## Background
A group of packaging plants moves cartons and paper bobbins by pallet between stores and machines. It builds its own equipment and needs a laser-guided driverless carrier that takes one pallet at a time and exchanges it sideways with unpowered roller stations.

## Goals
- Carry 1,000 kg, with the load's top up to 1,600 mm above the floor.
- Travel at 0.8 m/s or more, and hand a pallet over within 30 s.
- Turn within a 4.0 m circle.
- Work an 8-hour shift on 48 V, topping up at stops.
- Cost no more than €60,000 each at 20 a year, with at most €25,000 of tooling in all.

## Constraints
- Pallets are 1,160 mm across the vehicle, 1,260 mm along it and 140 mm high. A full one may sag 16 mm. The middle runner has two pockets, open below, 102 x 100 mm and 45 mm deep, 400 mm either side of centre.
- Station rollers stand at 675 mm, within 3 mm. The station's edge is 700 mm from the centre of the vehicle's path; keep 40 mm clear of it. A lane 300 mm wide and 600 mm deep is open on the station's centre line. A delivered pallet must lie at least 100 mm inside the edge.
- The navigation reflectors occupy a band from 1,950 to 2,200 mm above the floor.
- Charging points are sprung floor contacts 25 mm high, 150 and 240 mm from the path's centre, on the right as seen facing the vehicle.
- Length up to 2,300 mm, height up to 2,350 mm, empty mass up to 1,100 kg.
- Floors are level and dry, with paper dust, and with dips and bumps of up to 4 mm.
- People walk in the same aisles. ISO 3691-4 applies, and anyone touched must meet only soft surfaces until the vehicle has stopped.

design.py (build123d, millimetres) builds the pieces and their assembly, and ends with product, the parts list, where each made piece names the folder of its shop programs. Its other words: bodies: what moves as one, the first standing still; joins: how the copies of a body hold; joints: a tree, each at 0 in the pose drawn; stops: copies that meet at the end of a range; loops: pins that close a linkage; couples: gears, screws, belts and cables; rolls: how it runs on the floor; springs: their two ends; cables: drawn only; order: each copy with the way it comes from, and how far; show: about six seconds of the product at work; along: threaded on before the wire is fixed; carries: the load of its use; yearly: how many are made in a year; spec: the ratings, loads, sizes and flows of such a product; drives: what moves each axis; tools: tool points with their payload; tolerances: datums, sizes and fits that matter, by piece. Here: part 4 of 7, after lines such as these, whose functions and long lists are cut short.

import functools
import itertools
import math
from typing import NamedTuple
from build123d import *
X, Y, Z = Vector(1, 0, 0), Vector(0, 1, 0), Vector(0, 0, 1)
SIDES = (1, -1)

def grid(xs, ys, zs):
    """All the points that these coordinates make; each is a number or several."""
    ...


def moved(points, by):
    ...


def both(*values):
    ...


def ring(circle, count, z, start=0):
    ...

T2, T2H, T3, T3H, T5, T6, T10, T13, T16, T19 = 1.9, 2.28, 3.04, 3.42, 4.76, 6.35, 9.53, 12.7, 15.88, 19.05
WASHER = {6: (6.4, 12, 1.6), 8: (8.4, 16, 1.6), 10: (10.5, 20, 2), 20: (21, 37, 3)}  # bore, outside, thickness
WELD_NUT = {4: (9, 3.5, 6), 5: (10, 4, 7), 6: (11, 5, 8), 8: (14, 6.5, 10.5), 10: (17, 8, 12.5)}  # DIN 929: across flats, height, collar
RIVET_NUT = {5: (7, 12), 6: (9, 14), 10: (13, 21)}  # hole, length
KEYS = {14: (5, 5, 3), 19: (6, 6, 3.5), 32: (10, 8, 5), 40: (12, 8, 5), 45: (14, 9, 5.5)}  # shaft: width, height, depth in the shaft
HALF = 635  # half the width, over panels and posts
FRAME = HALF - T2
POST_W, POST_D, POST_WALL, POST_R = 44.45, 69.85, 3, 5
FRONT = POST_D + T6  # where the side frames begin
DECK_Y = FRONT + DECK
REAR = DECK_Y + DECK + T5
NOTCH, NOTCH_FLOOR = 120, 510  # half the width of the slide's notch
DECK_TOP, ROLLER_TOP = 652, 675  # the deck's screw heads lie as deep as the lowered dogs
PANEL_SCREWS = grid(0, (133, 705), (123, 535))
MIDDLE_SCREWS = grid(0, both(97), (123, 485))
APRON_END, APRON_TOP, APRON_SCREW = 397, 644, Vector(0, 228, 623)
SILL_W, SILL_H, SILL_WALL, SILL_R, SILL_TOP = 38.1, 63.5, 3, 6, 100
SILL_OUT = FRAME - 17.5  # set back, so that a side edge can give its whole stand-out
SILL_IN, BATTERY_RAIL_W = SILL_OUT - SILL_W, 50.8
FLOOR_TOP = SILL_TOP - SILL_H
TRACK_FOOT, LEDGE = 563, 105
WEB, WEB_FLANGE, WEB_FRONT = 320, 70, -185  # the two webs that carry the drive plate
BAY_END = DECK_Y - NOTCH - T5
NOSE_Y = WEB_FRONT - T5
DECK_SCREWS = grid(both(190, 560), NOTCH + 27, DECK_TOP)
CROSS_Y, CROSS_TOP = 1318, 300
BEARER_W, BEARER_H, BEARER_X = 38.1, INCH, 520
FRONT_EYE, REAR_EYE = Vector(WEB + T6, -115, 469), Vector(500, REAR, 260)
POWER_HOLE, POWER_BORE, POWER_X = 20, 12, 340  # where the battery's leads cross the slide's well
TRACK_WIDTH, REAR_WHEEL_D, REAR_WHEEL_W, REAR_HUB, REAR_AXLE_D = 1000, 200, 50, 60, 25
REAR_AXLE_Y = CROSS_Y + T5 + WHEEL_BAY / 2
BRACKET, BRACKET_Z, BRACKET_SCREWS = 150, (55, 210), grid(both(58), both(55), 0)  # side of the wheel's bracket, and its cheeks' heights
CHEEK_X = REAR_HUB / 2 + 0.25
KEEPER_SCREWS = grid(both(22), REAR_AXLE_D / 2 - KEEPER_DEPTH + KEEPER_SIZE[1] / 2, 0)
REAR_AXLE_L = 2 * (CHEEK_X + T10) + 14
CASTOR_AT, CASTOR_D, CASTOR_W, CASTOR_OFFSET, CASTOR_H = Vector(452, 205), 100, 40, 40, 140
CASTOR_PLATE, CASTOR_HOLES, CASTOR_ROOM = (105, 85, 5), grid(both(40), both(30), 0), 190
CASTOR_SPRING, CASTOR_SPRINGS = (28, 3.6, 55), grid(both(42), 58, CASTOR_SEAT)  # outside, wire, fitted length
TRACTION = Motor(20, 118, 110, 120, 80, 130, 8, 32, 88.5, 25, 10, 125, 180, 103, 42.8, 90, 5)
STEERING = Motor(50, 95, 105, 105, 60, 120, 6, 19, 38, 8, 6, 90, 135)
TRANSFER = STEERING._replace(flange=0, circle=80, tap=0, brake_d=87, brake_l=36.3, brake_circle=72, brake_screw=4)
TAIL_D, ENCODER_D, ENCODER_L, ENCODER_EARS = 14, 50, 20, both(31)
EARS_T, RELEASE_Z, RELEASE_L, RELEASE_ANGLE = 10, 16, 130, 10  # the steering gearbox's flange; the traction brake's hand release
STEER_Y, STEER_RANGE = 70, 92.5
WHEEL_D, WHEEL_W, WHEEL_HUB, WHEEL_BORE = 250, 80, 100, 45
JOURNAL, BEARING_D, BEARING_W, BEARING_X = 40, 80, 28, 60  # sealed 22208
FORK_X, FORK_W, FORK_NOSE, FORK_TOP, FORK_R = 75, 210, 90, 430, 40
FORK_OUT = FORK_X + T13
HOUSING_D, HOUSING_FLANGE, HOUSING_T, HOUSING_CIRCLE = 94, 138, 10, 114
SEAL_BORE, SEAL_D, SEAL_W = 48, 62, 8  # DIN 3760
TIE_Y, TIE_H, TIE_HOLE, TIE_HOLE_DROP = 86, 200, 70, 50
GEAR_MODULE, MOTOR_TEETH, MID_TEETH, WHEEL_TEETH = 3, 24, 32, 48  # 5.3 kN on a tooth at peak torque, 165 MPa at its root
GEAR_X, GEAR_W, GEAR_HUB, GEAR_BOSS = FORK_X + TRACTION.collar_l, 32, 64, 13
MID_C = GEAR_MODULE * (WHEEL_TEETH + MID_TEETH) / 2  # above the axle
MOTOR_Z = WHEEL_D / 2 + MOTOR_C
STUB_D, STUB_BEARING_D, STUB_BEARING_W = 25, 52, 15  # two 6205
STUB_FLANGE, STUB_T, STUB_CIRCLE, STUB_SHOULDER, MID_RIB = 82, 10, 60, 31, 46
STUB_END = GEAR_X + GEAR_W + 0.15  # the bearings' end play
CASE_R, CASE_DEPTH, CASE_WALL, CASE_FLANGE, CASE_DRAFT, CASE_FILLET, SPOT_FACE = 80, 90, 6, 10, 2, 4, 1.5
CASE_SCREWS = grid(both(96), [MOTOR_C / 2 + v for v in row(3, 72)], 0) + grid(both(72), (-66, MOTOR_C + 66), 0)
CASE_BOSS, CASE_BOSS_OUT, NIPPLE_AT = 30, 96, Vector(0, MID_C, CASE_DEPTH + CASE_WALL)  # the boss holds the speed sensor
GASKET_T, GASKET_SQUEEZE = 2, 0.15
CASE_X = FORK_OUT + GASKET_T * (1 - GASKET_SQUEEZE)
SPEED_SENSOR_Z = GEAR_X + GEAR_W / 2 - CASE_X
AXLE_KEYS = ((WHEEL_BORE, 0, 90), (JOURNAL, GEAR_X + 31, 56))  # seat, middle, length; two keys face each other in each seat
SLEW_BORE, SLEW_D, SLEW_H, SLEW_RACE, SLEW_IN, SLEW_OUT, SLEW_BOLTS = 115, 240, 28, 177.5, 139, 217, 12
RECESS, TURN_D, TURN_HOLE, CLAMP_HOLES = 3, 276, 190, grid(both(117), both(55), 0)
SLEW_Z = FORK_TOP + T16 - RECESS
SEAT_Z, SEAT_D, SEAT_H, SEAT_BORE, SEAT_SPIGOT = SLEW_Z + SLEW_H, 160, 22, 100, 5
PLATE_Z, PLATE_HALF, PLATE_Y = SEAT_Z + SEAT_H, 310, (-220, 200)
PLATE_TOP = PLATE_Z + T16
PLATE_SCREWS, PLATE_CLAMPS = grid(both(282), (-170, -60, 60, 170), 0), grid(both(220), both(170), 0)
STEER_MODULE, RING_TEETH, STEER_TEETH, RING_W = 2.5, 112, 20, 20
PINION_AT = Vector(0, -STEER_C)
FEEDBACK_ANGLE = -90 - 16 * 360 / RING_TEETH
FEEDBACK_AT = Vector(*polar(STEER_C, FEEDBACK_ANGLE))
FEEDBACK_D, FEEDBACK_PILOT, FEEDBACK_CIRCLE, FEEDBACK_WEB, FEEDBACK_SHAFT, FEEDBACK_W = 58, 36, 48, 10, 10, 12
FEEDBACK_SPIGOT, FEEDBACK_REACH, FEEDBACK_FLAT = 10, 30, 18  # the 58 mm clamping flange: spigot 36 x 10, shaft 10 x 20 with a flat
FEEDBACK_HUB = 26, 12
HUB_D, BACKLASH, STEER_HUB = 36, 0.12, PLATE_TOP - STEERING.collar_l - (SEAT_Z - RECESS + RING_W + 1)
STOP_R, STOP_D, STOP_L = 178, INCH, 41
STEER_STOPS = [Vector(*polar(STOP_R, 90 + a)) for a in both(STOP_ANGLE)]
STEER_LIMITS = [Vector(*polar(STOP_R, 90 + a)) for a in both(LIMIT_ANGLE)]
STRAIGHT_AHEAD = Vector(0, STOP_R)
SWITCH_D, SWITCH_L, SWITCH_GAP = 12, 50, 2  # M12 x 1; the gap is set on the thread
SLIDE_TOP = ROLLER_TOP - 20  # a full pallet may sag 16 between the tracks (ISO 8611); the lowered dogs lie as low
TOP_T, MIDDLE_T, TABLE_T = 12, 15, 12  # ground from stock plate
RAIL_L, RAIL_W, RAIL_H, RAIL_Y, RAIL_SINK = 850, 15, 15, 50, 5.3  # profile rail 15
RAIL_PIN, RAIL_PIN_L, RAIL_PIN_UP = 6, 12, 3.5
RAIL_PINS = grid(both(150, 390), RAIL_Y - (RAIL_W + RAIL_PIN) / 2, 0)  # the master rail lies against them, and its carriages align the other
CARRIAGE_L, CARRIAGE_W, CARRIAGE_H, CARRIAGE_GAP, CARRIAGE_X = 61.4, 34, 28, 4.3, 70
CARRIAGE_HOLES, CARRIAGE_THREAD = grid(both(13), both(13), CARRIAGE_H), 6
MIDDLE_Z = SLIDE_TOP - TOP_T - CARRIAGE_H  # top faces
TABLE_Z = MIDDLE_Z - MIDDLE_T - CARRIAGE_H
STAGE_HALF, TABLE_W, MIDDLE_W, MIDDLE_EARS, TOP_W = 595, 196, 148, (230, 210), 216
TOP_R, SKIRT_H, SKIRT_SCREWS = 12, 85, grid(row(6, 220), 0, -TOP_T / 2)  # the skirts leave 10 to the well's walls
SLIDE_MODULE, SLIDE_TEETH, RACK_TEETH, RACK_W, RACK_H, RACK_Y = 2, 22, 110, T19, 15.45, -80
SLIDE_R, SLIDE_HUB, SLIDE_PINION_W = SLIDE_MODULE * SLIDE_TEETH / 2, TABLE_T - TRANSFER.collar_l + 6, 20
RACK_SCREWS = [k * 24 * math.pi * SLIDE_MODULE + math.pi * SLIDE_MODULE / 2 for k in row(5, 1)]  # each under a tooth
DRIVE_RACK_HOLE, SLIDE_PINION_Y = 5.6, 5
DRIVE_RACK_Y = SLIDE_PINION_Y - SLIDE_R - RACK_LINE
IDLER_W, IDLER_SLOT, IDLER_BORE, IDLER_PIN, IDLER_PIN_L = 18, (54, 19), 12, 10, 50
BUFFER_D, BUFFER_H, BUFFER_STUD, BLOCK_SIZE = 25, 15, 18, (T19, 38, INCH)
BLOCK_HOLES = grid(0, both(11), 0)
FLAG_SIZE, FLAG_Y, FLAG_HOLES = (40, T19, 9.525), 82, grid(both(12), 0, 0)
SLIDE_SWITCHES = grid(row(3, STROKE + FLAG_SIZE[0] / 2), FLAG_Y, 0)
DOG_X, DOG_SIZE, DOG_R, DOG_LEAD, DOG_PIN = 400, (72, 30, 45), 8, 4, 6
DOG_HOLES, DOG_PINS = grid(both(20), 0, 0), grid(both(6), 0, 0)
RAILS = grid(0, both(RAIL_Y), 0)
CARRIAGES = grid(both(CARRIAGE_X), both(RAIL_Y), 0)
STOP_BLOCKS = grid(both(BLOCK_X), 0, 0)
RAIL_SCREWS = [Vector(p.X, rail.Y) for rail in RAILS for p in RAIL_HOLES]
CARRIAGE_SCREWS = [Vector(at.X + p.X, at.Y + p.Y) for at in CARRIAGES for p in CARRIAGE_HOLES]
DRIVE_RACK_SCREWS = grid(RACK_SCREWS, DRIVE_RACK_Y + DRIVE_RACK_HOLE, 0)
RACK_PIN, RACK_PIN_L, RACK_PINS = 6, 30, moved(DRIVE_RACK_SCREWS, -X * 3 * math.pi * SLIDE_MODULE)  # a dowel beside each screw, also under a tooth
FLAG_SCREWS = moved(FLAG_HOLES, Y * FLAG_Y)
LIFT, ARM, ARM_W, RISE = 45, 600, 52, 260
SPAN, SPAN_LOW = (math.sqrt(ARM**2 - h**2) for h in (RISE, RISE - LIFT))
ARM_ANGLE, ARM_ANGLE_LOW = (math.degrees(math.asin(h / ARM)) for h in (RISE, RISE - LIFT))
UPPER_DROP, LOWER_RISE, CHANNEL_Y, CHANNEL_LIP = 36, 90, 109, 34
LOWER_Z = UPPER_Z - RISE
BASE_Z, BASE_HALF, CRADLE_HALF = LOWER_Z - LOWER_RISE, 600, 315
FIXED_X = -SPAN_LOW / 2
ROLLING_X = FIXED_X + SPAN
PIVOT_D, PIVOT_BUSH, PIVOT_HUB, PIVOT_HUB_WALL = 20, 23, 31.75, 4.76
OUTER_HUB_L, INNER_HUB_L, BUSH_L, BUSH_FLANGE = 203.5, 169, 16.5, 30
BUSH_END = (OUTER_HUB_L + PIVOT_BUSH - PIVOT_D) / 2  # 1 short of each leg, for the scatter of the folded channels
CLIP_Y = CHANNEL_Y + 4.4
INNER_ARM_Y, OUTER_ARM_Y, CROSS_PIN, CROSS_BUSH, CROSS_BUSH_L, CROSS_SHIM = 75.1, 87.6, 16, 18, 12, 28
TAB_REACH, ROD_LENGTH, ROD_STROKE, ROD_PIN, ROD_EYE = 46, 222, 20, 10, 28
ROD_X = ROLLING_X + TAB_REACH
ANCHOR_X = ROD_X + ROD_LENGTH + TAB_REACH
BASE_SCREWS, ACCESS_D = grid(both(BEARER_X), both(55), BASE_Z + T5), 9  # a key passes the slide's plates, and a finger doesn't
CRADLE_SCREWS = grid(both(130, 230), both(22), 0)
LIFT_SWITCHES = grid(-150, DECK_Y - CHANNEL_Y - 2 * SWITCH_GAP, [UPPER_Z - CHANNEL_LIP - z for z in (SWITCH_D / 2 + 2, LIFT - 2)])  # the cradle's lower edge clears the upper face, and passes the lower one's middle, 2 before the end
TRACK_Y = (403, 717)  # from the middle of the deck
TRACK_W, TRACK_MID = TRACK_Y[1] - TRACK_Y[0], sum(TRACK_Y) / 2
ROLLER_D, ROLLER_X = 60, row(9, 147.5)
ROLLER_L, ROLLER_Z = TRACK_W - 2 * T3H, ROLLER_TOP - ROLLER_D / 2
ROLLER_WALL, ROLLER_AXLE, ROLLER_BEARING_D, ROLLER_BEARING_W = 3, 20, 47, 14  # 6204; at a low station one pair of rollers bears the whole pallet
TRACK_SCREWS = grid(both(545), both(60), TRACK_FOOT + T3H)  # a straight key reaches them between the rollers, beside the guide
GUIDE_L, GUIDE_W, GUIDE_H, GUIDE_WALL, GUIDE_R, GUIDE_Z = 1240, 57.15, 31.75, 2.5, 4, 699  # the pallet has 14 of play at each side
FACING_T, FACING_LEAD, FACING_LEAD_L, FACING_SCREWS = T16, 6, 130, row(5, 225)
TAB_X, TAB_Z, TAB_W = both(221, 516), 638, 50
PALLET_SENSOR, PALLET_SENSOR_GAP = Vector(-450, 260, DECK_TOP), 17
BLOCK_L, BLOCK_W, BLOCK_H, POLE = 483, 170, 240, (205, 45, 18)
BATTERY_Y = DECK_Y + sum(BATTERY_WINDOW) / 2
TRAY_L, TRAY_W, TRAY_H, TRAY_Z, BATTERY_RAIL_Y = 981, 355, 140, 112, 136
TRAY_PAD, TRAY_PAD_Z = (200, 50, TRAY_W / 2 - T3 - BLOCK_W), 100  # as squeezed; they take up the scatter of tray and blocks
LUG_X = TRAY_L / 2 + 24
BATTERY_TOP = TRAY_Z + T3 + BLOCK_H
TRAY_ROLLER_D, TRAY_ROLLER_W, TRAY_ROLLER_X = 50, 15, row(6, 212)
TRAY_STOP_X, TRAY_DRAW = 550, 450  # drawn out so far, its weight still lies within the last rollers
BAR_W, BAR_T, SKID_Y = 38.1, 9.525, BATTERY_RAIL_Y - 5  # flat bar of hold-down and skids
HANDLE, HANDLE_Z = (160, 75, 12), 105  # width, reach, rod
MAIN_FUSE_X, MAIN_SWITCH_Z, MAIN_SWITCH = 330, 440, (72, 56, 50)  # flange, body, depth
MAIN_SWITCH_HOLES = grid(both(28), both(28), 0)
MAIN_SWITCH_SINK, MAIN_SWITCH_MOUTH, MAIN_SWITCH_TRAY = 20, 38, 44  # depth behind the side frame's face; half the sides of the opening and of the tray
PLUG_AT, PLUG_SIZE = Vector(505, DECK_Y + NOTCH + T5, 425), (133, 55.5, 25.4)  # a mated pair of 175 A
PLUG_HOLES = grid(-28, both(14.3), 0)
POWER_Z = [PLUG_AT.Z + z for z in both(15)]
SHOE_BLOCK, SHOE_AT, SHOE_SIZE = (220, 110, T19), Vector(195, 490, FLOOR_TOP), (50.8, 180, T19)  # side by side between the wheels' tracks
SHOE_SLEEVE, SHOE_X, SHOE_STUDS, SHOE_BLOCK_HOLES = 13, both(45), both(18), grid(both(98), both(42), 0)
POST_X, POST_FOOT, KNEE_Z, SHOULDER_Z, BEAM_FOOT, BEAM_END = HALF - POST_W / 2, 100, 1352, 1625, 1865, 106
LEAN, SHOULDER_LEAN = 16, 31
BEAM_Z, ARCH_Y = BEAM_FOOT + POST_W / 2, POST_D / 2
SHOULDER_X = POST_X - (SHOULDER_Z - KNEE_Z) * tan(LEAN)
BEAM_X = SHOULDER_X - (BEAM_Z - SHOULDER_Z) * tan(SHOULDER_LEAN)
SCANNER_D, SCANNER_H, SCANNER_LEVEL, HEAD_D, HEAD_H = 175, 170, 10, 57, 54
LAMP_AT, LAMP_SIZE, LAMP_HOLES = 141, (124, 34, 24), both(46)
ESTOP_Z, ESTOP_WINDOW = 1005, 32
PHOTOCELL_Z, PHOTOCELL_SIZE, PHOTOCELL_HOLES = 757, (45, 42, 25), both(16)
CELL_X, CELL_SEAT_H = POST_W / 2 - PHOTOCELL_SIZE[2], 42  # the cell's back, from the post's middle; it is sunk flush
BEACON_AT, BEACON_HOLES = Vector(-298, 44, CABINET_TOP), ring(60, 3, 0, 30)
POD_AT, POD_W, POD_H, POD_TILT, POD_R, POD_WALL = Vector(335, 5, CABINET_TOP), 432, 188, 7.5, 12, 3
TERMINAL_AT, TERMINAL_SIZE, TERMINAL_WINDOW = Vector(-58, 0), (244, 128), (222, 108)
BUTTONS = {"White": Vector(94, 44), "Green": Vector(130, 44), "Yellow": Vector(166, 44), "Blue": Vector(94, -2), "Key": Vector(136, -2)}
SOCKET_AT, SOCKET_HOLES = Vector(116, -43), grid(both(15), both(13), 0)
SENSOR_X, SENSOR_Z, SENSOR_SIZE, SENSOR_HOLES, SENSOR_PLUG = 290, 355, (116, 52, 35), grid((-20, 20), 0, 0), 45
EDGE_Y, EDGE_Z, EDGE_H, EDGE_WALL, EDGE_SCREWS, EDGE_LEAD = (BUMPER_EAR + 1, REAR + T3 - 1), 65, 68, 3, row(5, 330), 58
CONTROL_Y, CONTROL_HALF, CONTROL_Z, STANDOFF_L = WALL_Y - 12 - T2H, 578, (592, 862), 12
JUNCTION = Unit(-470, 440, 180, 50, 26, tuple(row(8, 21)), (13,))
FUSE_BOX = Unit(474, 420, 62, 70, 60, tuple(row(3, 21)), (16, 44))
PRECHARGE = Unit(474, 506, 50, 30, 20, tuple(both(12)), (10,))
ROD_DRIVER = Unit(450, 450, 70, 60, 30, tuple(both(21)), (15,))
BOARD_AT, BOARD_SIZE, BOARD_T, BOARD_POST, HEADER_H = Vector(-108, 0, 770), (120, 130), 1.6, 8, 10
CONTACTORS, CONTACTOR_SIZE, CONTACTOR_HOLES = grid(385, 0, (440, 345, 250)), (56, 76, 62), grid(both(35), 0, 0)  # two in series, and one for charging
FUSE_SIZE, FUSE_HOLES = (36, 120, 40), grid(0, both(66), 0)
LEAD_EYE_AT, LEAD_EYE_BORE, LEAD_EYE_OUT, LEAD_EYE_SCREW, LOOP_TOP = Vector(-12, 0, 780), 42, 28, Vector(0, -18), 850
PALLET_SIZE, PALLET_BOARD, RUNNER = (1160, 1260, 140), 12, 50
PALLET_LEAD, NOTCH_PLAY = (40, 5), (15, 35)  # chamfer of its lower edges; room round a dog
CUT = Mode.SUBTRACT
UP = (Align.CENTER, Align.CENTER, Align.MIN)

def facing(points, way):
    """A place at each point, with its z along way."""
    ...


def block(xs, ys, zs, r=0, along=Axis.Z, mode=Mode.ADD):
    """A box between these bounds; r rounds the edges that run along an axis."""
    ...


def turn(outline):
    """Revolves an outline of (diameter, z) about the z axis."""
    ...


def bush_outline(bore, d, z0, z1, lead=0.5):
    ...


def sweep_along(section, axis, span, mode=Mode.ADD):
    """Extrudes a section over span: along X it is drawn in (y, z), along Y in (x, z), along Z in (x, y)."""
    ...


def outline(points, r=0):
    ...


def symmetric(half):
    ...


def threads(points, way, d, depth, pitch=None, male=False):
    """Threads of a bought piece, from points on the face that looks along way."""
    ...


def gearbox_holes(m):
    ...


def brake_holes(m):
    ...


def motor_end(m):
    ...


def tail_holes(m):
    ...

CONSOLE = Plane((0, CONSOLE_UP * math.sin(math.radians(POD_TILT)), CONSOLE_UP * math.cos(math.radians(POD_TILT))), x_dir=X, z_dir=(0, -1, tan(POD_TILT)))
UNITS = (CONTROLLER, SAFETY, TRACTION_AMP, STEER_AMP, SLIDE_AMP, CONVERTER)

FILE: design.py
# ---------------------------------------------------------------- the load


def make_pallet():
    (w, length, h), (lead, rise) = PALLET_SIZE, PALLET_LEAD
    with BuildPart() as pallet:
        sweep_along(outline(symmetric([(w / 2 - lead, 0), (w / 2, rise), (w / 2, h)])), Y, both(length / 2))
        for side in SIDES:
            block(both(w), (side * RUNNER / 2, side * (length / 2 - RUNNER)), (PALLET_BOARD, h - PALLET_BOARD), mode=CUT)
            with Locations((side * DOG_X, 0, 0)):
                Box(DOG_SIZE[0] + 2 * NOTCH_PLAY[0], DOG_SIZE[1] + 2 * NOTCH_PLAY[1], DOG_SIZE[2], align=UP, mode=CUT)  # a dog's notch in the middle runner
    return pallet.part


def make_carton(size):
    with BuildPart() as carton:
        Box(*size, align=UP)
        chamfer(carton.edges(), 3)
    return carton.part


def make_bobbin(d, h):
    with BuildPart() as bobbin:
        turn(bush_outline(120, d, 0, h, 5))
    return bobbin.part


# ---------------------------------------------------------------- where the copies lie


def at(point, z=Z, x=None):
    return Plane(origin=point, x_dir=x, z_dir=z).location


def within(frames, places):
    frames, places = ([v] if isinstance(v, Location) else v for v in (frames, places))
    return [frame * (place if isinstance(place, Location) else Pos(place)) for frame in frames for place in places]


def up(z):
    return Pos(0, 0, z)


def on_face(points, z, way=Z):
    """Screws at the (x, y) of points, with their heads on the level z."""
    return facing([(p.X, p.Y, z) for p in points], way)


HOME, ABOUT, OVER = Location(), Rot(0, 0, 180), Rot(0, 180, 0)
WELL = Pos(0, DECK_Y)
ENDS = [WELL, WELL * ABOUT]  # the deck is the same from both ends
TAIL = Pos(0, REAR) * ABOUT
REAR_AXLES = [at((side * TRACK_WIDTH / 2, REAR_AXLE_Y, REAR_WHEEL_D / 2), side * X, side * Y) for side in SIDES]
KEEPERS = within(REAR_AXLES, up(-CHEEK_X - T10 - T5))
BRACKETS = within(HOME, grid(both(TRACK_WIDTH / 2), REAR_AXLE_Y, BRACKET_Z[1]))
CASTORS = within(HOME, grid(both(CASTOR_AT.X), CASTOR_AT.Y, 0))
CASTOR_WHEELS = within(CASTORS, at((0, CASTOR_OFFSET, CASTOR_D / 2), X))

STEER = Pos(0, STEER_Y)
AXLE = at((0, STEER_Y, WHEEL_D / 2), X, Y)
AXLE_ENDS = [AXLE, AXLE * OVER]
MESH = 180 / STEER_TEETH  # a gap of each pinion faces the ring gear
MOTORS = {
    "Traction": (TRACTION, Pos(FORK_X, STEER_Y, MOTOR_Z) * Rot(0, 90, 0), 0),
    "Steering": (STEERING, STEER * Pos(PINION_AT + Z * PLATE_TOP) * OVER, MESH),
    "Transfer": (TRANSFER, WELL * Pos(0, SLIDE_PINION_Y, TABLE_Z - TABLE_T) * Rot(0, 0, 90), 0),
}
OUTPUTS = {name: frame * Rot(0, 0, turned) for name, (_, frame, turned) in MOTORS.items()}
PINIONS = {name: OUTPUTS[name] * up(m.collar_l) for name, (m, *_) in MOTORS.items()}
BRAKES = {name: frame * up(motor_end(m)) * OVER for name, (m, frame, _) in MOTORS.items() if m.brake_d}
ENCODERS = {name: frame * up(MOTORS[name][0].brake_l) for name, frame in BRAKES.items()}
FEEDBACK = STEER * Pos(FEEDBACK_AT + Z * (PLATE_Z + FEEDBACK_WEB))
FEEDBACK_SHAFT_AT = FEEDBACK * Rot(0, 0, FEEDBACK_ANGLE + MESH) * OVER
FEEDBACK_PINION = FEEDBACK_SHAFT_AT * up(FEEDBACK_SPIGOT + 1)
DOG_TOP = FORK_TOP + T16 + STOP_L
GEARS = [PINIONS["Traction"], AXLE * up(GEAR_X)]

STUB, CASE = AXLE * Pos(0, MID_C), AXLE * up(CASE_X)
STUB_BEARINGS = within(STUB, grid(0, 0, (GEAR_X, GEAR_X + GEAR_W - STUB_BEARING_W)))
AXLE_SIDES = [AXLE, AXLE * ABOUT]

CROSSING = Vector(FIXED_X + SPAN / 2, DECK_Y, LOWER_Z + RISE / 2)
OUTER, INNER_FRAME = (at(CROSSING, -Y, X) * Rot(0, 0, angle) for angle in both(ARM_ANGLE))
PIVOTS = within([OUTER, INNER_FRAME], grid((-ARM / 2, ARM / 2), 0, 0))  # outer: fixed below, sliding above; inner: fixed above, sliding below
PIVOT_ENDS = within(PIVOTS, [HOME, OVER])
SLIDERS = [at(frame.position + Y * side * (BUSH_END + 0.05), Y * side, X) for frame in PIVOTS[1::2] for side in SIDES]
ROD_REAR = Vector(ROD_X + ROD_LENGTH, DECK_Y, LOWER_Z)
ROD_TIP, ROD = ROD_REAR - X * ROD_LENGTH, at(ROD_REAR, -X, Z)
ROD_PINS = facing([p + Y * ROD_EYE / 2 for p in (ROD_REAR, ROD_TIP)], Y)
TABLE, MIDDLE, TOP = (WELL * up(z) for z in (TABLE_Z, MIDDLE_Z, SLIDE_TOP))
STAGES = [TABLE, MIDDLE]
BLOCKS = [*within(MIDDLE, [Pos(p) * (HOME if p.X > 0 else ABOUT) for p in STOP_BLOCKS]), TOP * up(-TOP_T) * OVER]
IDLER = at((0, DECK_Y + RACK_Y, MIDDLE_Z - MIDDLE_T / 2), Y, Z)
DOGS = within(TOP, grid(both(DOG_X), 0, 0))
SKIRTS = within([TOP, TOP * ABOUT], Pos(0, TOP_W / 2))

TRACKS = within(ENDS, Pos(0, TRACK_MID))
ROLLERS = within(TRACKS, facing(grid(ROLLER_X, 0, ROLLER_Z), Y))
GUIDES = within(ENDS, at((0, TRACK_Y[1] - GUIDE_W / 2, GUIDE_Z), X, Y))
TABS = within(ENDS, [at((x, TRACK_Y[1], TAB_Z), Y, -X) for x in TAB_X])
FACINGS = within(GUIDES, Pos(-GUIDE_W / 2, 0))
PANELS = within(ENDS, [Pos(FRAME, 0), Pos(HALF, 0) * ABOUT])
TRAY, TRAY_BED = Pos(0, BATTERY_Y, TRAY_Z), Pos(0, BATTERY_Y, SILL_TOP)
BATTERY_RAILS = within([TRAY_BED, TRAY_BED * ABOUT], at((0, BATTERY_RAIL_Y, -SILL_H / 2), X, Y))
TRAY_ROLLERS = within([TRAY, TRAY * ABOUT], facing(grid(TRAY_ROLLER_X, BATTERY_RAIL_Y - BATTERY_RAIL_W / 2, -TRAY_ROLLER_D / 2), -Y))
TRAY_LOCKS, TRAY_STOPS = (within(TRAY_BED, grid(x, both(BATTERY_RAIL_Y), 0)) for x in (LUG_X, both(TRAY_STOP_X)))
BATTERIES = within([TRAY, TRAY * ABOUT], grid(both(BLOCK_L / 2), BLOCK_W / 2, T3))
PLUG, ISOLATOR = at(PLUG_AT, Y, X), at((FRAME - MAIN_SWITCH_SINK, DECK_Y, MAIN_SWITCH_Z), X, Y)
FUSE = at((MAIN_FUSE_X, BATTERY_Y, BATTERY_TOP + BAR_T), Z, -Y)

ARCH = Pos(0, ARCH_Y)
ARCH_SIDES = [ARCH, ARCH * ABOUT]
POSTS, LEANS, SHOULDERS, BEAMS = (
    within(ARCH_SIDES, Pos(x, 0, z) * Rot(0, -lean, 0)) for x, z, lean in ((POST_X, POST_FOOT, 0), (POST_X, KNEE_Z, LEAN), (SHOULDER_X, SHOULDER_Z, SHOULDER_LEAN), (BEAM_X, BEAM_Z, 90))
)
STOP_PLATES = [at((side * POST_X, 0, ESTOP_Z), -Y, Z) for side in SIDES]
ACCESS_COVERS = [at((side * POST_X, POST_D, ESTOP_Z), Y, Z) for side in SIDES]
PHOTOCELLS = within(POSTS, at((CELL_X, 0, PHOTOCELL_Z - POST_FOOT), X, Z))
LAMPS = within(LEANS, at((POST_W / 2, 0, LAMP_AT), X, Z))
SEAT = ARCH * up(BEAM_FOOT)
SCANNER, RADIO = SEAT * up(SCANNER_LEVEL), SEAT * up(-T5)
POD, BEACON = Pos(POD_AT), Pos(BEACON_AT)
GASKET = POD * CONSOLE.location
PANEL = GASKET * up(GASKET_T * (1 - GASKET_SQUEEZE))
KEYS_AT = {name: PANEL * Pos(p) for name, p in BUTTONS.items()}
TERMINAL, SOCKET = (PANEL * Pos(p + Z * T2H) for p in (TERMINAL_AT, SOCKET_AT))
OBSTACLE_SENSORS = [at((side * SENSOR_X, NOSE_Y, SENSOR_Z), -Y, -side * X) for side in SIDES]
EDGES = [at((side * SILL_OUT, EDGE_Y[0], EDGE_Z), Y, side * Z) for side in SIDES]

WALLS = {**dict.fromkeys(UNITS, CONTROL_Y), JUNCTION: BAY_END, FUSE_BOX: POST_D, PRECHARGE: POST_D, ROD_DRIVER: BAY_END}
MOUNTS = {u: at((u.x, y, u.z), -Y, X) for u, y in WALLS.items()}
LEAD_EYE = at(LEAD_EYE_AT + Y * CONTROL_Y, -Y, X)
BOARD = at(BOARD_AT + Y * (CONTROL_Y - BOARD_POST), -Y, X)
CONTACTORS_AT = [at(p + Y * POST_D, -Y, X) for p in CONTACTORS]
SWITCHES = {
    "Steering limit switch": within(STEER, on_face(STEER_LIMITS, DOG_TOP + SWITCH_GAP)),
    "Straight switch": within(STEER, on_face([STRAIGHT_AHEAD], DOG_TOP + SWITCH_GAP)),
    "Speed sensor": [CASE * at((-GEAR_MODULE * (WHEEL_TEETH + 2) / 2 - SWITCH_GAP, 0, SPEED_SENSOR_Z), -X)],
    "Lift switch": facing(LIFT_SWITCHES, -Y),
    "Slide switch": within(WELL, on_face(SLIDE_SWITCHES, MIDDLE_Z - MIDDLE_T - FLAG_SIZE[2] - SWITCH_GAP, -Z)),
    "Pallet switch": within(ENDS, on_face([PALLET_SENSOR], ROLLER_TOP - PALLET_SENSOR_GAP, -Z)),
}

# ---------------------------------------------------------------- the list of pieces: what each is, and the places of its copies

STEEL, S355, C45, SHEET, ALUMINIUM, ACETAL = "mild steel S235", "structural steel S355", "steel C45", "steel DC01", "aluminium 5052-H32", "acetal (POM)"
WHITE, BLUE, DARK, ZINC, BLACKED, BRIGHT = "#e9ebe4 paint", "#2c6cb4 paint", "dark grey paint", "zinc steel", "blackened steel", "steel"
BLACK, RUBBER, BRONZE = "black plastic", "black rubber", "phosphor bronze"
PIECES, PLACES = {}, {}


def listed(name, places, entry):
    PIECES[name], PLACES[name] = entry, [places] if isinstance(places, Location) else places


def made(name, material, finish, places, **more):
    listed(name, places, {"folder": name.lower().replace(" ", "_"), "material": material, "finish": finish, **more})


def bought(name, what, grams, finish, places, material="steel", **more):
    listed(name, places, {"bought": what, "grams": grams, "finish": finish, "material": material, **more})


def standard(name, what, places, **more):
    listed(name, places, {"bought": what, **more})


def weld_nuts(name, d, finish, places):
    flats, h, collar = WELD_NUT[d]
    bought(name, f"hexagon weld nut DIN 929 M{d}", round(0.005 * flats**2 * h, 1), finish, places, threads=threads([Z * h], Z, d, h + 0.1 * collar))


def rivet_nuts(name, d, places):
    bought(name, f"flush rivet nut M{d}, {RIVET_NUT[d][0]} x {RIVET_NUT[d][1]}", d / 3, ZINC, places, threads=threads([Z * (1.4 * d - RIVET_NUT[d][1])], Z, d, 1.4 * d))


def on_washers(name, d):
    """The places of the screws that bear on these washers."""
    return within(PLACES[name], up(WASHER[d][2]))


# Screws and nuts of the drive unit, the lift, the slide and the battery are set with threadlocker.

# Chassis
made("Floor plate", STEEL, WHITE, up(FLOOR_TOP))
made("Sill", STEEL, WHITE, within(ENDS, at((SILL_OUT - SILL_W / 2, 0, SILL_TOP - SILL_H / 2), Y, X)))
made("Battery rail", STEEL, WHITE, BATTERY_RAILS)
made("Middle bulkhead", STEEL, WHITE, within(ENDS, Pos(0, NOTCH)))
made("Cross plate", STEEL, WHITE, Pos(0, CROSS_Y))
made("Lift bearer", STEEL, WHITE, within(WELL, grid(both(BEARER_X), 0, BASE_Z)))
made("Right web", STEEL, WHITE, Pos(WEB, STEER_Y))
made("Left web", STEEL, WHITE, Pos(-WEB, STEER_Y))
made("Wing", STEEL, WHITE, [Pos(0, POST_D), Pos(0, FRONT) * ABOUT])
made("Nose plate", STEEL, WHITE, Pos(0, NOSE_Y))
made("Cover bracket", STEEL, WHITE, HOME)
made("Wheel seat", STEEL, WHITE, within(BRACKETS, up(T10)))
made("Castor shelf", STEEL, WHITE, [Pos(CASTOR_AT + Z * CASTOR_H), Pos(-CASTOR_AT.X, CASTOR_AT.Y, CASTOR_H) * ABOUT])
made("Side frame", STEEL, WHITE, within(ENDS, Pos(FRAME, 0)))
made("Switch tray", STEEL, WHITE, ISOLATOR)
made("Rear bulkhead", STEEL, WHITE, TAIL)
made("Tow eye", STEEL, WHITE, [at((side * p.X, p.Y, p.Z), normal, way) for side in SIDES for p, normal, way in ((FRONT_EYE, Y, X * side), (REAR_EYE, X, Y))])

# Support castors
CASTOR = f"spring-loaded swivel castor, polyurethane {CASTOR_D} x {CASTOR_W}, plate 105 x 85, 450 N at a height of {CASTOR_H}, 56 N/mm, 450 kg on its stop"
bought("Castor plate", CASTOR, 450, ZINC, CASTORS)
bought("Castor fork", CASTOR, 1250, ZINC, CASTORS)
bought("Castor arm", CASTOR, 420, ZINC, CASTORS)
bought("Castor spring", CASTOR, 50, BLACKED, within(CASTORS, CASTOR_SPRINGS), "spring steel")  # 65 free, 18 N/mm
bought("Castor wheel", CASTOR, 800, "#b5641e plastic", CASTOR_WHEELS, "polyurethane")
standard("Castor screw", "ISO4762 M8x16", within(CASTORS, on_face(CASTOR_HOLES, CASTOR_H - CASTOR_PLATE[2], -Z)))

# Rear wheels
REAR_WHEEL = "heavy-duty wheel 200 x 50, polyurethane on ribbed iron, two 6205, 1000 kg rolling, 1500 kg standing"
made("Wheel top", STEEL, DARK, BRACKETS)
made("Wheel cheek", STEEL, DARK, within(REAR_AXLES, [up(CHEEK_X), up(-CHEEK_X - T10)]))
standard("Bracket washer", "ISO7089 M10", within(BRACKETS, facing(BRACKET_SCREWS, -Z)))
standard("Bracket screw", "ISO4762 M10x25", on_washers("Bracket washer", 10))
bought("Rear wheel", REAR_WHEEL, 3600, "grey paint", REAR_AXLES, "cast iron")
bought("Rear tread", REAR_WHEEL, 420, "#b5641e plastic", REAR_AXLES, "polyurethane")
bought("Rear wheel bearings", REAR_WHEEL, 290, BRIGHT, REAR_AXLES)
made("Rear axle", C45, BLACKED, within(REAR_AXLES, up(CHEEK_X + T10 - REAR_AXLE_L)))
made("Keeper", STEEL, ZINC, KEEPERS)
standard("Keeper screw", "ISO4762 M6x12", within(KEEPERS, facing(KEEPER_SCREWS, -Z)))

# Gear motors: grams of gearbox, output, stator, rotor and brake
MOTOR_DATA = {
    "Traction": ("DC motor 48 V 1500 W 3000 rpm with planetary gearbox 20:1, 6.7 kN radial", (5200, 2900, 8200, 3900, 1900), "brake 8 N m, spring-applied, 24 V 25 W, with spring-return hand release, tapped for an encoder"),
    "Steering": ("DC motor 48 V 400 W 3000 rpm with flanged planetary gearbox 50:1", (2900, 1400, 2900, 1300, 0), None),
    "Transfer": ("DC motor 48 V 400 W 3000 rpm with planetary gearbox 50:1 and rear shaft", (2700, 1400, 2900, 1400, 1200), "holding brake 4 N m, spring-applied, 24 V 20 W, tapped for an encoder"),
}
ENCODER = "hollow-shaft incremental encoder 50 x 20, 1000 pulses, 24 V"
for name, (m, frame, _) in MOTORS.items():
    what, grams, brake = MOTOR_DATA[name]
    bought(f"{name} gearbox", what, grams[0], "grey paint", frame, threads=[] if m == STEERING else threads(gearbox_holes(m), Z, m.screw, 2 * m.screw + 2))
    bought(f"{name} output", what, grams[1], BRIGHT, OUTPUTS[name], threads=threads([Z * m.shaft_l], Z, m.tap, 2 * m.tap + 4) if m.tap else [])
    bought(f"{name} stator", what, grams[2], "black paint", frame, threads=threads(tail_holes(m), -Z, m.brake_screw, 12) if brake else [])
    bought(f"{name} rotor", what, grams[3], "copper", frame)
    if brake:
        bought(f"{name} brake", brake, grams[4], ZINC, BRAKES[name], threads=threads(grid(0, ENCODER_EARS, m.brake_l), Z, 3, 8))
        bought(f"{name} brake disc", brake, 110, "dark grey plastic", BRAKES[name] * ABOUT)
        bought(f"{name} encoder", ENCODER, 70, BLACK, ENCODERS[name], "plastic")
        bought(f"{name} encoder hub", ENCODER, 20, BRIGHT, ENCODERS[name])
        standard(f"{name} brake screw", f"ISO4762 M{m.brake_screw}x{5 * round(m.brake_l / 5 + 1.5)}", within(BRAKES[name], moved(brake_holes(m), Z * m.brake_l)))
        standard(f"{name} encoder screw", "ISO4762 M3x8", within(ENCODERS[name], grid(0, ENCODER_EARS, 2)))
bought("Brake lever", MOTOR_DATA["Traction"][2], 130, ZINC, BRAKES["Traction"])

# Fork, drive wheel and gears
DRIVE_WHEEL = f"polyurethane drive wheel 250 x 80, bore {WHEEL_BORE} with two keyways, cast iron, 1500 kg"
BEARING = f"sealed spherical roller bearing {JOURNAL} x {BEARING_D} x {BEARING_W}, 96 kN"
made("Turning plate", STEEL, DARK, STEER * up(FORK_TOP))
made("Motor cheek", STEEL, DARK, AXLE_ENDS[0] * up(FORK_X))
made("Open cheek", STEEL, DARK, AXLE_ENDS[1] * up(FORK_X))
made("Fork tie", STEEL, DARK, [at((0, STEER_Y + side * TIE_Y, FORK_TOP), side * Y, -side * X) for side in SIDES])
bought("Drive wheel", DRIVE_WHEEL, 9800, "grey paint", AXLE, "cast iron")
bought("Drive tread", DRIVE_WHEEL, 1050, "#b5641e plastic", AXLE, "polyurethane")
made("Drive axle", C45, BRIGHT, AXLE)
for name, (d, middle, length), grams in zip(("Wheel key", "Gear key"), AXLE_KEYS, (86, 40)):
    bought(name, f"parallel key DIN 6885 A {KEYS[d][0]} x {KEYS[d][1]} x {length}", grams, BRIGHT, within(AXLE_SIDES, up(middle)))
made("Wheel sleeve", C45, BLACKED, AXLE * up(WHEEL_HUB / 2))
made("Gear sleeve", C45, BRIGHT, AXLE * up(BEARING_X + BEARING_W))
bought("Bearing inner ring", BEARING, 330, BRIGHT, within(AXLE_ENDS, up(BEARING_X)))
bought("Bearing outer ring", BEARING, 240, BRIGHT, within(AXLE_ENDS, up(BEARING_X)))
made("Bearing housing", C45, BLACKED, within(AXLE_ENDS, up(FORK_OUT)))
standard("Housing screw", "ISO10642 M8x20", within(AXLE_ENDS, ring(HOUSING_CIRCLE, 4, FORK_OUT + HOUSING_T, 45)))
bought("Shaft seal", f"radial shaft seal DIN 3760 A {SEAL_BORE} x {SEAL_D} x {SEAL_W}, NBR", 15, RUBBER, AXLE * up(FORK_OUT + HOUSING_T - SEAL_W), "rubber NBR")
standard("Traction gearbox washer", "ISO7089 M8", within(MOTORS["Traction"][1], moved(gearbox_holes(TRACTION), Z * T13)))
standard("Traction gearbox screw", "ISO4762 M8x30", on_washers("Traction gearbox washer", 8))
made("Motor gear", C45, BRIGHT, GEARS[0])
made("Wheel gear", C45, BRIGHT, GEARS[1])
made("End washer", STEEL, ZINC, within(GEARS, up(GEAR_HUB)))
standard("End screw", "ISO4017 M10x25", within(GEARS, up(GEAR_HUB + T5)))
made("Gear stub", C45, BRIGHT, STUB * up(FORK_OUT))
standard("Stub screw", "ISO10642 M8x20", within(STUB, ring(STUB_CIRCLE, 4, FORK_OUT + STUB_T, 45)))
made("Middle gear", C45, BRIGHT, STUB * up(GEAR_X) * Rot(0, 0, 180 / MID_TEETH))
STUB_BEARING = f"deep-groove ball bearing 6205, {STUB_D} x {STUB_BEARING_D} x {STUB_BEARING_W}, 14.8 kN"
bought("Stub inner ring", STUB_BEARING, 70, BRIGHT, STUB_BEARINGS)
bought("Stub outer ring", STUB_BEARING, 58, BRIGHT, STUB_BEARINGS)
made("Case gasket", "rubber NBR", RUBBER, AXLE * up(FORK_OUT))
made("Gear case", "aluminium A356", "aluminium", CASE)
standard("Case screw", "ISO4762 M6x20", within(CASE, on_face(CASE_SCREWS, CASE_FLANGE - SPOT_FACE)))
bought("Grease nipple", "grease nipple DIN 71412 A M6", 3, ZINC, CASE * Pos(NIPPLE_AT), threads=threads([Z * 0], Z, 6, 5.5, male=True))

# Steering
SLEW, ANGLE_ENCODER = "bolted crossed roller bearing 115 x 240 x 28, static 135 kN", "absolute safety encoder PL d, 58 mm, clamping flange, shaft 10 x 20, multi-turn, 24 V"
SWITCH_KINDS = {
    "Speed sensor": "two-channel gear-tooth speed sensor M12 x 1, 2.5 mm, 24 V",
    "Lift switch": "inductive switch M12 x 1, 8 mm, NO and NC, 24 V",
    "Pallet switch": "diffuse photoelectric switch M12 x 1, 2 to 50 mm, 24 V",
}
SWITCH_THREAD = threads([Z * (SWITCH_L - 6)], Z, SWITCH_D, SWITCH_L - 6, 1, male=True)
bought("Slewing outer ring", SLEW, 3900, BRIGHT, STEER * up(SLEW_Z))
bought("Slewing inner ring", SLEW, 2900, BRIGHT, STEER * up(SLEW_Z), threads=threads(ring(SLEW_IN, SLEW_BOLTS, SLEW_H, 15), Z, 8, SLEW_H))
made("Ring gear", C45, BRIGHT, STEER * up(SEAT_Z - RECESS))
standard("Ring gear screw", "ISO10642 M8x55", within(STEER, ring(SLEW_OUT, SLEW_BOLTS, SEAT_Z - RECESS + RING_W)))
made("Steering seat", C45, BLACKED, STEER * up(SEAT_Z))
made("Drive plate", STEEL, DARK, STEER * up(PLATE_Z))
standard("Slewing screw", "ISO4762 M8x50", within(STEER, ring(SLEW_IN, SLEW_BOLTS, PLATE_TOP, 15)))
standard("Drive plate screw", "ISO4762 M10x20", within(STEER, on_face(PLATE_SCREWS, PLATE_TOP + T6)))
made("Stop post", C45, BLACKED, within(STEER, [Pos(0, STOP_R, FORK_TOP + T16), *on_face(STEER_STOPS, PLATE_Z, -Z)]))
standard("Stop post screw", "ISO4762 M10x35", within(STEER, [at((0, STOP_R, FORK_TOP), -Z), *on_face(STEER_STOPS, PLATE_TOP)]))
standard("Steering gearbox screw", "ISO4762 M6x25", within(MOTORS["Steering"][1], on_face(gearbox_holes(STEERING), -EARS_T, -Z)))  # the motor lifts out with its pinion
made("Steering pinion", C45, BRIGHT, PINIONS["Steering"])
made("Pinion washer", STEEL, ZINC, [PINIONS["Steering"] * up(STEER_HUB + RING_W + 2), STUB * up(STUB_END)])
standard("Pinion screw", "ISO4017 M6x20", within(PLACES["Pinion washer"], up(T3)))
standard("Pinion set screw", "ISO4026 M5x8", [PINIONS[name] * at((0, STEERING.shaft_d / 2 + 8, hub / 2), Y) for name, hub in (("Steering", STEER_HUB), ("Transfer", SLIDE_HUB))])
bought("Angle encoder", ANGLE_ENCODER, 270, "aluminium", FEEDBACK * OVER, "aluminium", threads=threads(ring(FEEDBACK_CIRCLE, 3, 0, 180), Z, 4, 8))
bought("Angle encoder shaft", ANGLE_ENCODER, 70, BRIGHT, FEEDBACK_SHAFT_AT)
standard("Angle encoder screw", "ISO10642 M4x16", within(FEEDBACK, facing(ring(FEEDBACK_CIRCLE, 3, -FEEDBACK_WEB), -Z)))
made("Feedback pinion", C45, BRIGHT, FEEDBACK_PINION)
standard("Feedback set screw", "ISO4026 M4x8", within(FEEDBACK_PINION, [at(way * (FEEDBACK_SHAFT / 2 + out) + Z * FEEDBACK_HUB[1] / 2, way) for way, out in ((Y, 7), (X, 8))]))
for name, places in SWITCHES.items():
    bought(name, SWITCH_KINDS.get(name, "inductive switch M12 x 1, 4 mm, 24 V"), 25, "nickel", places, "brass", threads=SWITCH_THREAD)
standard("Steering switch nut", "ISO4035 M12x1", within(STEER, on_face([*STEER_LIMITS, STRAIGHT_AHEAD], PLATE_TOP)))
standard("Speed sensor nut", "ISO4035 M12x1", CASE * at((-CASE_BOSS_OUT, 0, SPEED_SENSOR_Z), -X))

# Scissor lift
PIVOT_BUSH_NAME = f"flanged composite bush {PIVOT_D} x {PIVOT_BUSH} x {BUSH_L}, flange {BUSH_FLANGE}"
PUSH_ROD = f"linear actuator 24 V, 6 kN, 5 mm/s, stroke {ROD_STROKE}, self-locking screw, end switches"
made("Lift base", STEEL, DARK, WELL * up(BASE_Z))
made("Anchor tube", STEEL, DARK, at((ANCHOR_X, DECK_Y, LOWER_Z), Y))
made("Rod tab", STEEL, DARK, [at((ANCHOR_X, DECK_Y, LOWER_Z), Y, -X), at((ROLLING_X, DECK_Y, LOWER_Z), Y, X)])
standard("Lift base screw", "ISO4762 M8x20", within(WELL, BASE_SCREWS))
made("Outer arm", STEEL, DARK, within([OUTER, OUTER * OVER], up(OUTER_ARM_Y)))
made("Inner arm", STEEL, DARK, within([INNER_FRAME, INNER_FRAME * OVER], up(INNER_ARM_Y)))
made("Outer hub", STEEL, DARK, PIVOTS[:2])
made("Inner hub", STEEL, DARK, PIVOTS[2:])
bought("Pivot bush", PIVOT_BUSH_NAME, 16, "bronze", within(PIVOT_ENDS[:4], up(OUTER_HUB_L / 2)))
made("Collar bush", BRONZE, "bronze", within(PIVOT_ENDS[4:], up(INNER_HUB_L / 2)))
made("Pivot shaft", C45, BRIGHT, PIVOTS)
made("Pivot slider", BRONZE, "bronze", SLIDERS)
standard("Pivot washer", "ISO7089 M20", within(PIVOT_ENDS, up((CHANNEL_Y + CLIP_Y - WASHER[20][2]) / 2)))
bought("Pivot circlip", "shaft circlip DIN 471 20 x 1.2, groove 19 x 1.3", 1.3, BLACKED, within(PIVOT_ENDS, up(CLIP_Y)), "spring steel")
bought("Cross bush", f"flanged composite bush {CROSS_PIN} x {CROSS_BUSH} x {CROSS_BUSH_L}, flange 24", 6, "bronze", within([OUTER, OUTER * OVER], up(OUTER_ARM_Y) * OVER))
made("Cross shim", SHEET, ZINC, within([OUTER, OUTER * OVER], up(INNER_ARM_Y + T10)))
bought("Shoulder screw", f"shoulder screw ISO 7379 {CROSS_PIN} x {CROSS_BUSH_L}, M12", 70, BLACKED, within(PLACES["Cross shim"], up(T2)), threads=threads([Z * 0], Z, 12, 18, male=True))
standard("Shoulder nut", "ISO4035 M12", within([OUTER, OUTER * OVER], up(INNER_ARM_Y) * OVER))
bought("Push rod case", PUSH_ROD, 1700, "black paint", ROD, "aluminium")
bought("Push rod", PUSH_ROD, 500, "chrome", ROD)
made("Clevis pin", C45, BLACKED, ROD_PINS)
bought("Clevis circlip", "shaft circlip DIN 471 10 x 1, groove 9.6 x 1.1", 0.4, BLACKED, within(ROD_PINS, up(-ROD_EYE - 0.15) * OVER), "spring steel")
made("Lift cradle", STEEL, DARK, TABLE * up(-TABLE_T))
standard("Lift switch nut", "ISO4035 M12x1", facing([(p.X, BAY_END, p.Z) for p in LIFT_SWITCHES], -Y))

# Transfer slide
RAIL = f"profile rail and carriage 15, standard, {RAIL_L} long, 11.4 kN"
made("Table", S355, BLACKED, TABLE)
made("Middle plate", S355, BLACKED, MIDDLE)
made("Top plate", S355, BLACKED, TOP)
standard("Cradle screw", "ISO10642 M8x25", within(TABLE, CRADLE_SCREWS))
standard("Cradle nut", "ISO4032 M8", within(TABLE, on_face(CRADLE_SCREWS, -TABLE_T - T5, -Z)))
standard("Transfer gearbox screw", "ISO10642 M6x25", within(MOTORS["Transfer"][1], moved(gearbox_holes(TRANSFER), Z * TABLE_T)))
made("Slide pinion", C45, BRIGHT, PINIONS["Transfer"])
bought("Rail", RAIL, 1230, BRIGHT, within(STAGES, RAILS))
standard("Rail pin", f"ISO2338 {RAIL_PIN}x{RAIL_PIN_L}", within(STAGES, moved(RAIL_PINS, Z * (RAIL_PIN_UP - RAIL_PIN_L))))
standard("Rail screw", "ISO4762 M4x16", within(STAGES, moved(RAIL_SCREWS, Z * (RAIL_H - RAIL_SINK))))
bought("Carriage", RAIL, 180, BRIGHT, within(STAGES, CARRIAGES), threads=threads(CARRIAGE_HOLES, Z, 4, CARRIAGE_THREAD))
standard("Lower carriage screw", "ISO7380 M4x20", within(MIDDLE, CARRIAGE_SCREWS))  # their heads pass under the upper carriages
standard("Upper carriage screw", "ISO7380 M4x16", within(TOP, CARRIAGE_SCREWS))
made("Rack", C45, BRIGHT, [TABLE * Pos(0, RACK_Y), TOP * Pos(0, RACK_Y, -TOP_T) * OVER])
standard("Lower rack screw", "ISO10642 M5x18", within(TABLE, facing(grid(RACK_SCREWS, RACK_Y, -TABLE_T), -Z)))
standard("Upper rack screw", "ISO10642 M5x18", within(TOP, grid([-x for x in RACK_SCREWS], RACK_Y, 0)))
made("Drive rack", C45, BRIGHT, MIDDLE * at((0, DRIVE_RACK_Y, -MIDDLE_T - RACK_W / 2), Y, -X))
standard("Drive rack screw", "ISO4762 M5x30", within(MIDDLE, DRIVE_RACK_SCREWS))
standard("Drive rack pin", f"ISO2338 {RACK_PIN}x{RACK_PIN_L}", within(MIDDLE, moved(RACK_PINS, -Z * RACK_PIN_L)))
made("Idler", C45, BRIGHT, IDLER)
bought("Idler bush", f"composite bush {IDLER_PIN} x {IDLER_BORE} x 15", 4, "bronze", IDLER * up(7.5))
standard("Idler pin", f"ISO2338 {IDLER_PIN}x{IDLER_PIN_L}", MIDDLE * at((0, IDLER_PIN_L - MIDDLE_EARS[1] / 2, -MIDDLE_T / 2), -Y))
made("Stop block", STEEL, BLACKED, BLOCKS)
standard("Stop block screw", "ISO10642 M5x35", within(BLOCKS, on_face(BLOCK_HOLES, BLOCK_SIZE[2])))

bought("Buffer", f"rubber buffer {BUFFER_D} x {BUFFER_H}, stud M6 x {BUFFER_STUD}", 18, RUBBER, within(BLOCKS[:2], at((-BLOCK_SIZE[0] / 2, 0, CARRIAGE_H / 2), -X)), "rubber", threads=threads([Z * 0], Z, 6, BUFFER_STUD, male=True))
made("Flag", STEEL, BLACKED, MIDDLE * Pos(0, FLAG_Y, -MIDDLE_T))
standard("Flag screw", "ISO10642 M4x25", within(MIDDLE, FLAG_SCREWS))
standard("Slide switch nut", "ISO4035 M12x1", within(TABLE, SLIDE_SWITCHES))
made("Dog", C45, BLACKED, DOGS)
standard("Dog pin", "ISO2338 6x20", within(DOGS, moved(DOG_PINS, -Z * 9)))
standard("Dog screw", "ISO10642 M8x55", within(DOGS, moved(DOG_HOLES, Z * DOG_SIZE[2])))
made("Skirt", SHEET, DARK, SKIRTS)
standard("Skirt screw", "ISO7380 M4x8", within(SKIRTS, facing(moved(SKIRT_SCREWS, Y * T2), Y)), finish=BLACKED)

# Roller tracks, guides and panels
ROLLER = f"heavy-duty conveyor roller {ROLLER_D} x {ROLLER_WALL}, {ROLLER_L:.0f} long, ball bearings 6204, axle {ROLLER_AXLE} tapped M8, 600 kg"
made("Roller track", STEEL, WHITE, within(TRACKS, up(TRACK_FOOT)))
weld_nuts("Track nut", 8, WHITE, within(ENDS, on_face([p + Y * y for y in both(TRACK_MID) for p in TRACK_SCREWS if p.X > 0], TRACK_FOOT - T5, -Z)))
standard("Track washer", "ISO7089 M8", within(TRACKS, TRACK_SCREWS))
standard("Track screw", "ISO4762 M8x20", on_washers("Track washer", 8))
bought("Roller", ROLLER, 1450, ZINC, ROLLERS)
bought("Roller axle", ROLLER, 960, BRIGHT, ROLLERS, threads=[t for side in SIDES for t in threads([Z * side * ROLLER_L / 2], Z * side, 8, 18)])
standard("Roller screw", "ISO7380 M8x16", within(ROLLERS, [up(TRACK_W / 2), OVER * up(TRACK_W / 2)]))
made("Guide", STEEL, WHITE, GUIDES)
made("Guide tab", STEEL, WHITE, TABS)
standard("Guide screw", "ISO7380 M8x16", within(TABS, up(T5)))
standard("Guide nut", "ISO4032 M8", within(TABS, up(-T3H) * OVER))
made("Facing", "HDPE", "white plastic", FACINGS)
rivet_nuts("Facing nut", 5, within(FACINGS, facing(grid(0, 0, FACING_SCREWS), -X)))
standard("Facing screw", "ISO10642 M5x30", within(FACINGS, facing(grid(-FACING_T, 0, FACING_SCREWS), -X)))
made("Deck cover", SHEET, WHITE, within(ENDS, up(DECK_TOP)))
standard("Deck screw", "ISO7380 M5x10", within(ENDS, DECK_SCREWS))
standard("Pallet switch nut", "ISO4035 M12x1", within(ENDS, on_face([PALLET_SENSOR], DECK_TOP) + on_face([PALLET_SENSOR], DECK_TOP - T2, -Z)))
made("Side panel", SHEET, WHITE, PANELS)
made("Middle panel", SHEET, WHITE, ENDS[1] * Pos(FRAME, 0))
made("Switch panel", SHEET, WHITE, ENDS[0] * Pos(FRAME, 0))
ON_SIDE = [Vector(HALF, side * p.Y, p.Z) for p in PANEL_SCREWS + [APRON_SCREW] for side in SIDES] + moved(MIDDLE_SCREWS, X * HALF)
standard("Panel screw", "ISO7380 M5x8", within(ENDS, facing(ON_SIDE, X)), finish=BLACKED)

# Battery and charging shoes
made("Battery tray", STEEL, DARK, TRAY)
made("Tray lug", STEEL, DARK, within([TRAY, TRAY * ABOUT], Pos(TRAY_L / 2, 0)), threads=threads([(LUG_X - TRAY_L / 2, 0, T5)], Z, 8, T5))
made("Tray skid", STEEL, DARK, within(TRAY, grid(0, both(SKID_Y), 0)))
bought("Tray handle", "weld-on bow handle {} x {}, rod {}".format(*HANDLE), 260, DARK, TRAY * at((TRAY_L / 2, 0, HANDLE_Z), X, Y))
PADS = [*[at((x, TRAY_W / 2 - T3, TRAY_PAD_Z), -Y, X) for x in both(BLOCK_L / 2)], at((TRAY_L / 2 - T3, 0, TRAY_PAD_Z), -X, Y)]
bought("Tray pad", "self-adhesive sponge rubber strip {} x {} x 6".format(*TRAY_PAD), 12, RUBBER, within([TRAY, TRAY * ABOUT], PADS), "foam")
TRAY_ROLLER = f"stud roller {TRAY_ROLLER_D} x {TRAY_ROLLER_W}, polyamide on a ball bearing, M10, 100 kg"
rivet_nuts("Rail nut", 10, TRAY_ROLLERS + TRAY_STOPS)
bought("Tray roller", TRAY_ROLLER, 45, "white plastic", TRAY_ROLLERS, "plastic")
bought("Tray roller stud", TRAY_ROLLER, 45, ZINC, TRAY_ROLLERS, threads=threads([Z * 0], Z, 10, 18, male=True))
standard("Tray stop screw", "ISO4762 M10x20", TRAY_STOPS)  # the right pair comes out to let the tray onto a trolley
bought("Battery", "lead-acid traction block 12 V 150 Ah, 483 x 170 x 240", 46000, "grey plastic", BATTERIES, "plastic")
made("Hold down", STEEL, ZINC, Pos(0, BATTERY_Y, BATTERY_TOP))
standard("Hold down rod", "ROD M8x270", within(TRAY, grid(both(LUG_X), 0, 270)))
standard("Hold down nut", "ISO4032 M8", within(HOME, grid(both(LUG_X), BATTERY_Y, BATTERY_TOP + BAR_T)))
bought("Fuse holder", "fuse holder with cover and fuse 125 A", 240, BLACK, FUSE, "plastic")
standard("Fuse screw", "ISO4762 M5x10", within(FUSE, on_face(FUSE_HOLES, 2)))
rivet_nuts("Tray nut", 6, TRAY_LOCKS)
bought("Tray spacer", f"steel spacer 6.4 x 12 x {TRAY_Z - SILL_TOP}", 8, ZINC, within(TRAY_LOCKS, up(TRAY_Z - SILL_TOP)))
standard("Tray screw", "ISO4762 M6x30", within(PLACES["Tray spacer"], up(T5)))
bought("Battery plug", "two-pole battery plug and socket, 175 A", 320, "red plastic", PLUG, "plastic")
standard("Plug screw", "ISO4762 M6x35", within(PLUG, moved(PLUG_HOLES, Z * PLUG_SIZE[2])))
standard("Plug nut", "ISO4032 M6", within(PLUG, on_face(PLUG_HOLES, -T5, -Z)))
MAIN_SWITCH_NAME, GROMMET = "battery isolating switch 48 V 250 A, lockable", "rubber grommet for a {} hole, bore {}"
bought("Main switch", MAIN_SWITCH_NAME, 300, BLACK, ISOLATOR, "plastic")
bought("Main switch knob", MAIN_SWITCH_NAME, 25, "red plastic", ISOLATOR, "plastic")
standard("Main switch screw", "ISO7380 M5x10", within(ISOLATOR, on_face(MAIN_SWITCH_HOLES, 3)))
bought("Power grommet", GROMMET.format(POWER_HOLE, POWER_BORE), 3, RUBBER, [at((POWER_X, DECK_Y + side * (NOTCH + T5), z), Y * side) for side in SIDES for z in POWER_Z], "rubber")
made("Shoe block", ACETAL, BLACK, Pos(SHOE_AT))
standard("Shoe block washer", "ISO7089 M6", within(Pos(SHOE_AT), moved(SHOE_BLOCK_HOLES, Z * T19)))
standard("Shoe block screw", "ISO4762 M6x30", on_washers("Shoe block washer", 6))
standard("Shoe block nut", "ISO4032 M6", within(Pos(SHOE_AT), on_face(SHOE_BLOCK_HOLES, -T3, -Z)))
made("Charging shoe", "copper", "copper", within(Pos(SHOE_AT), grid(SHOE_X, 0, 0)))
standard("Shoe washer", "ISO7089 M8", within(Pos(SHOE_AT), grid(SHOE_X, SHOE_STUDS, T19)))
standard("Shoe screw", "ISO4762 M8x35", on_washers("Shoe washer", 8))
bought("Shoe sleeve", f"brass spacer 8.4 x {SHOE_SLEEVE} x 19", 12, "brass", PLACES["Shoe washer"], "brass")  # the cable lug is clamped on metal

# Arch
SCANNER_NAME = "laser navigation scanner 175 x 224 with motor, 6 turns/s, 24 V"
made("Post", STEEL, WHITE, POSTS)
made("Lean", STEEL, WHITE, LEANS)
made("Shoulder", STEEL, WHITE, SHOULDERS)
made("Beam", STEEL, WHITE, BEAMS)
made("Arch foot", STEEL, WHITE, [Pos(0, POST_D), Pos(0, POST_D - T10) * ABOUT])
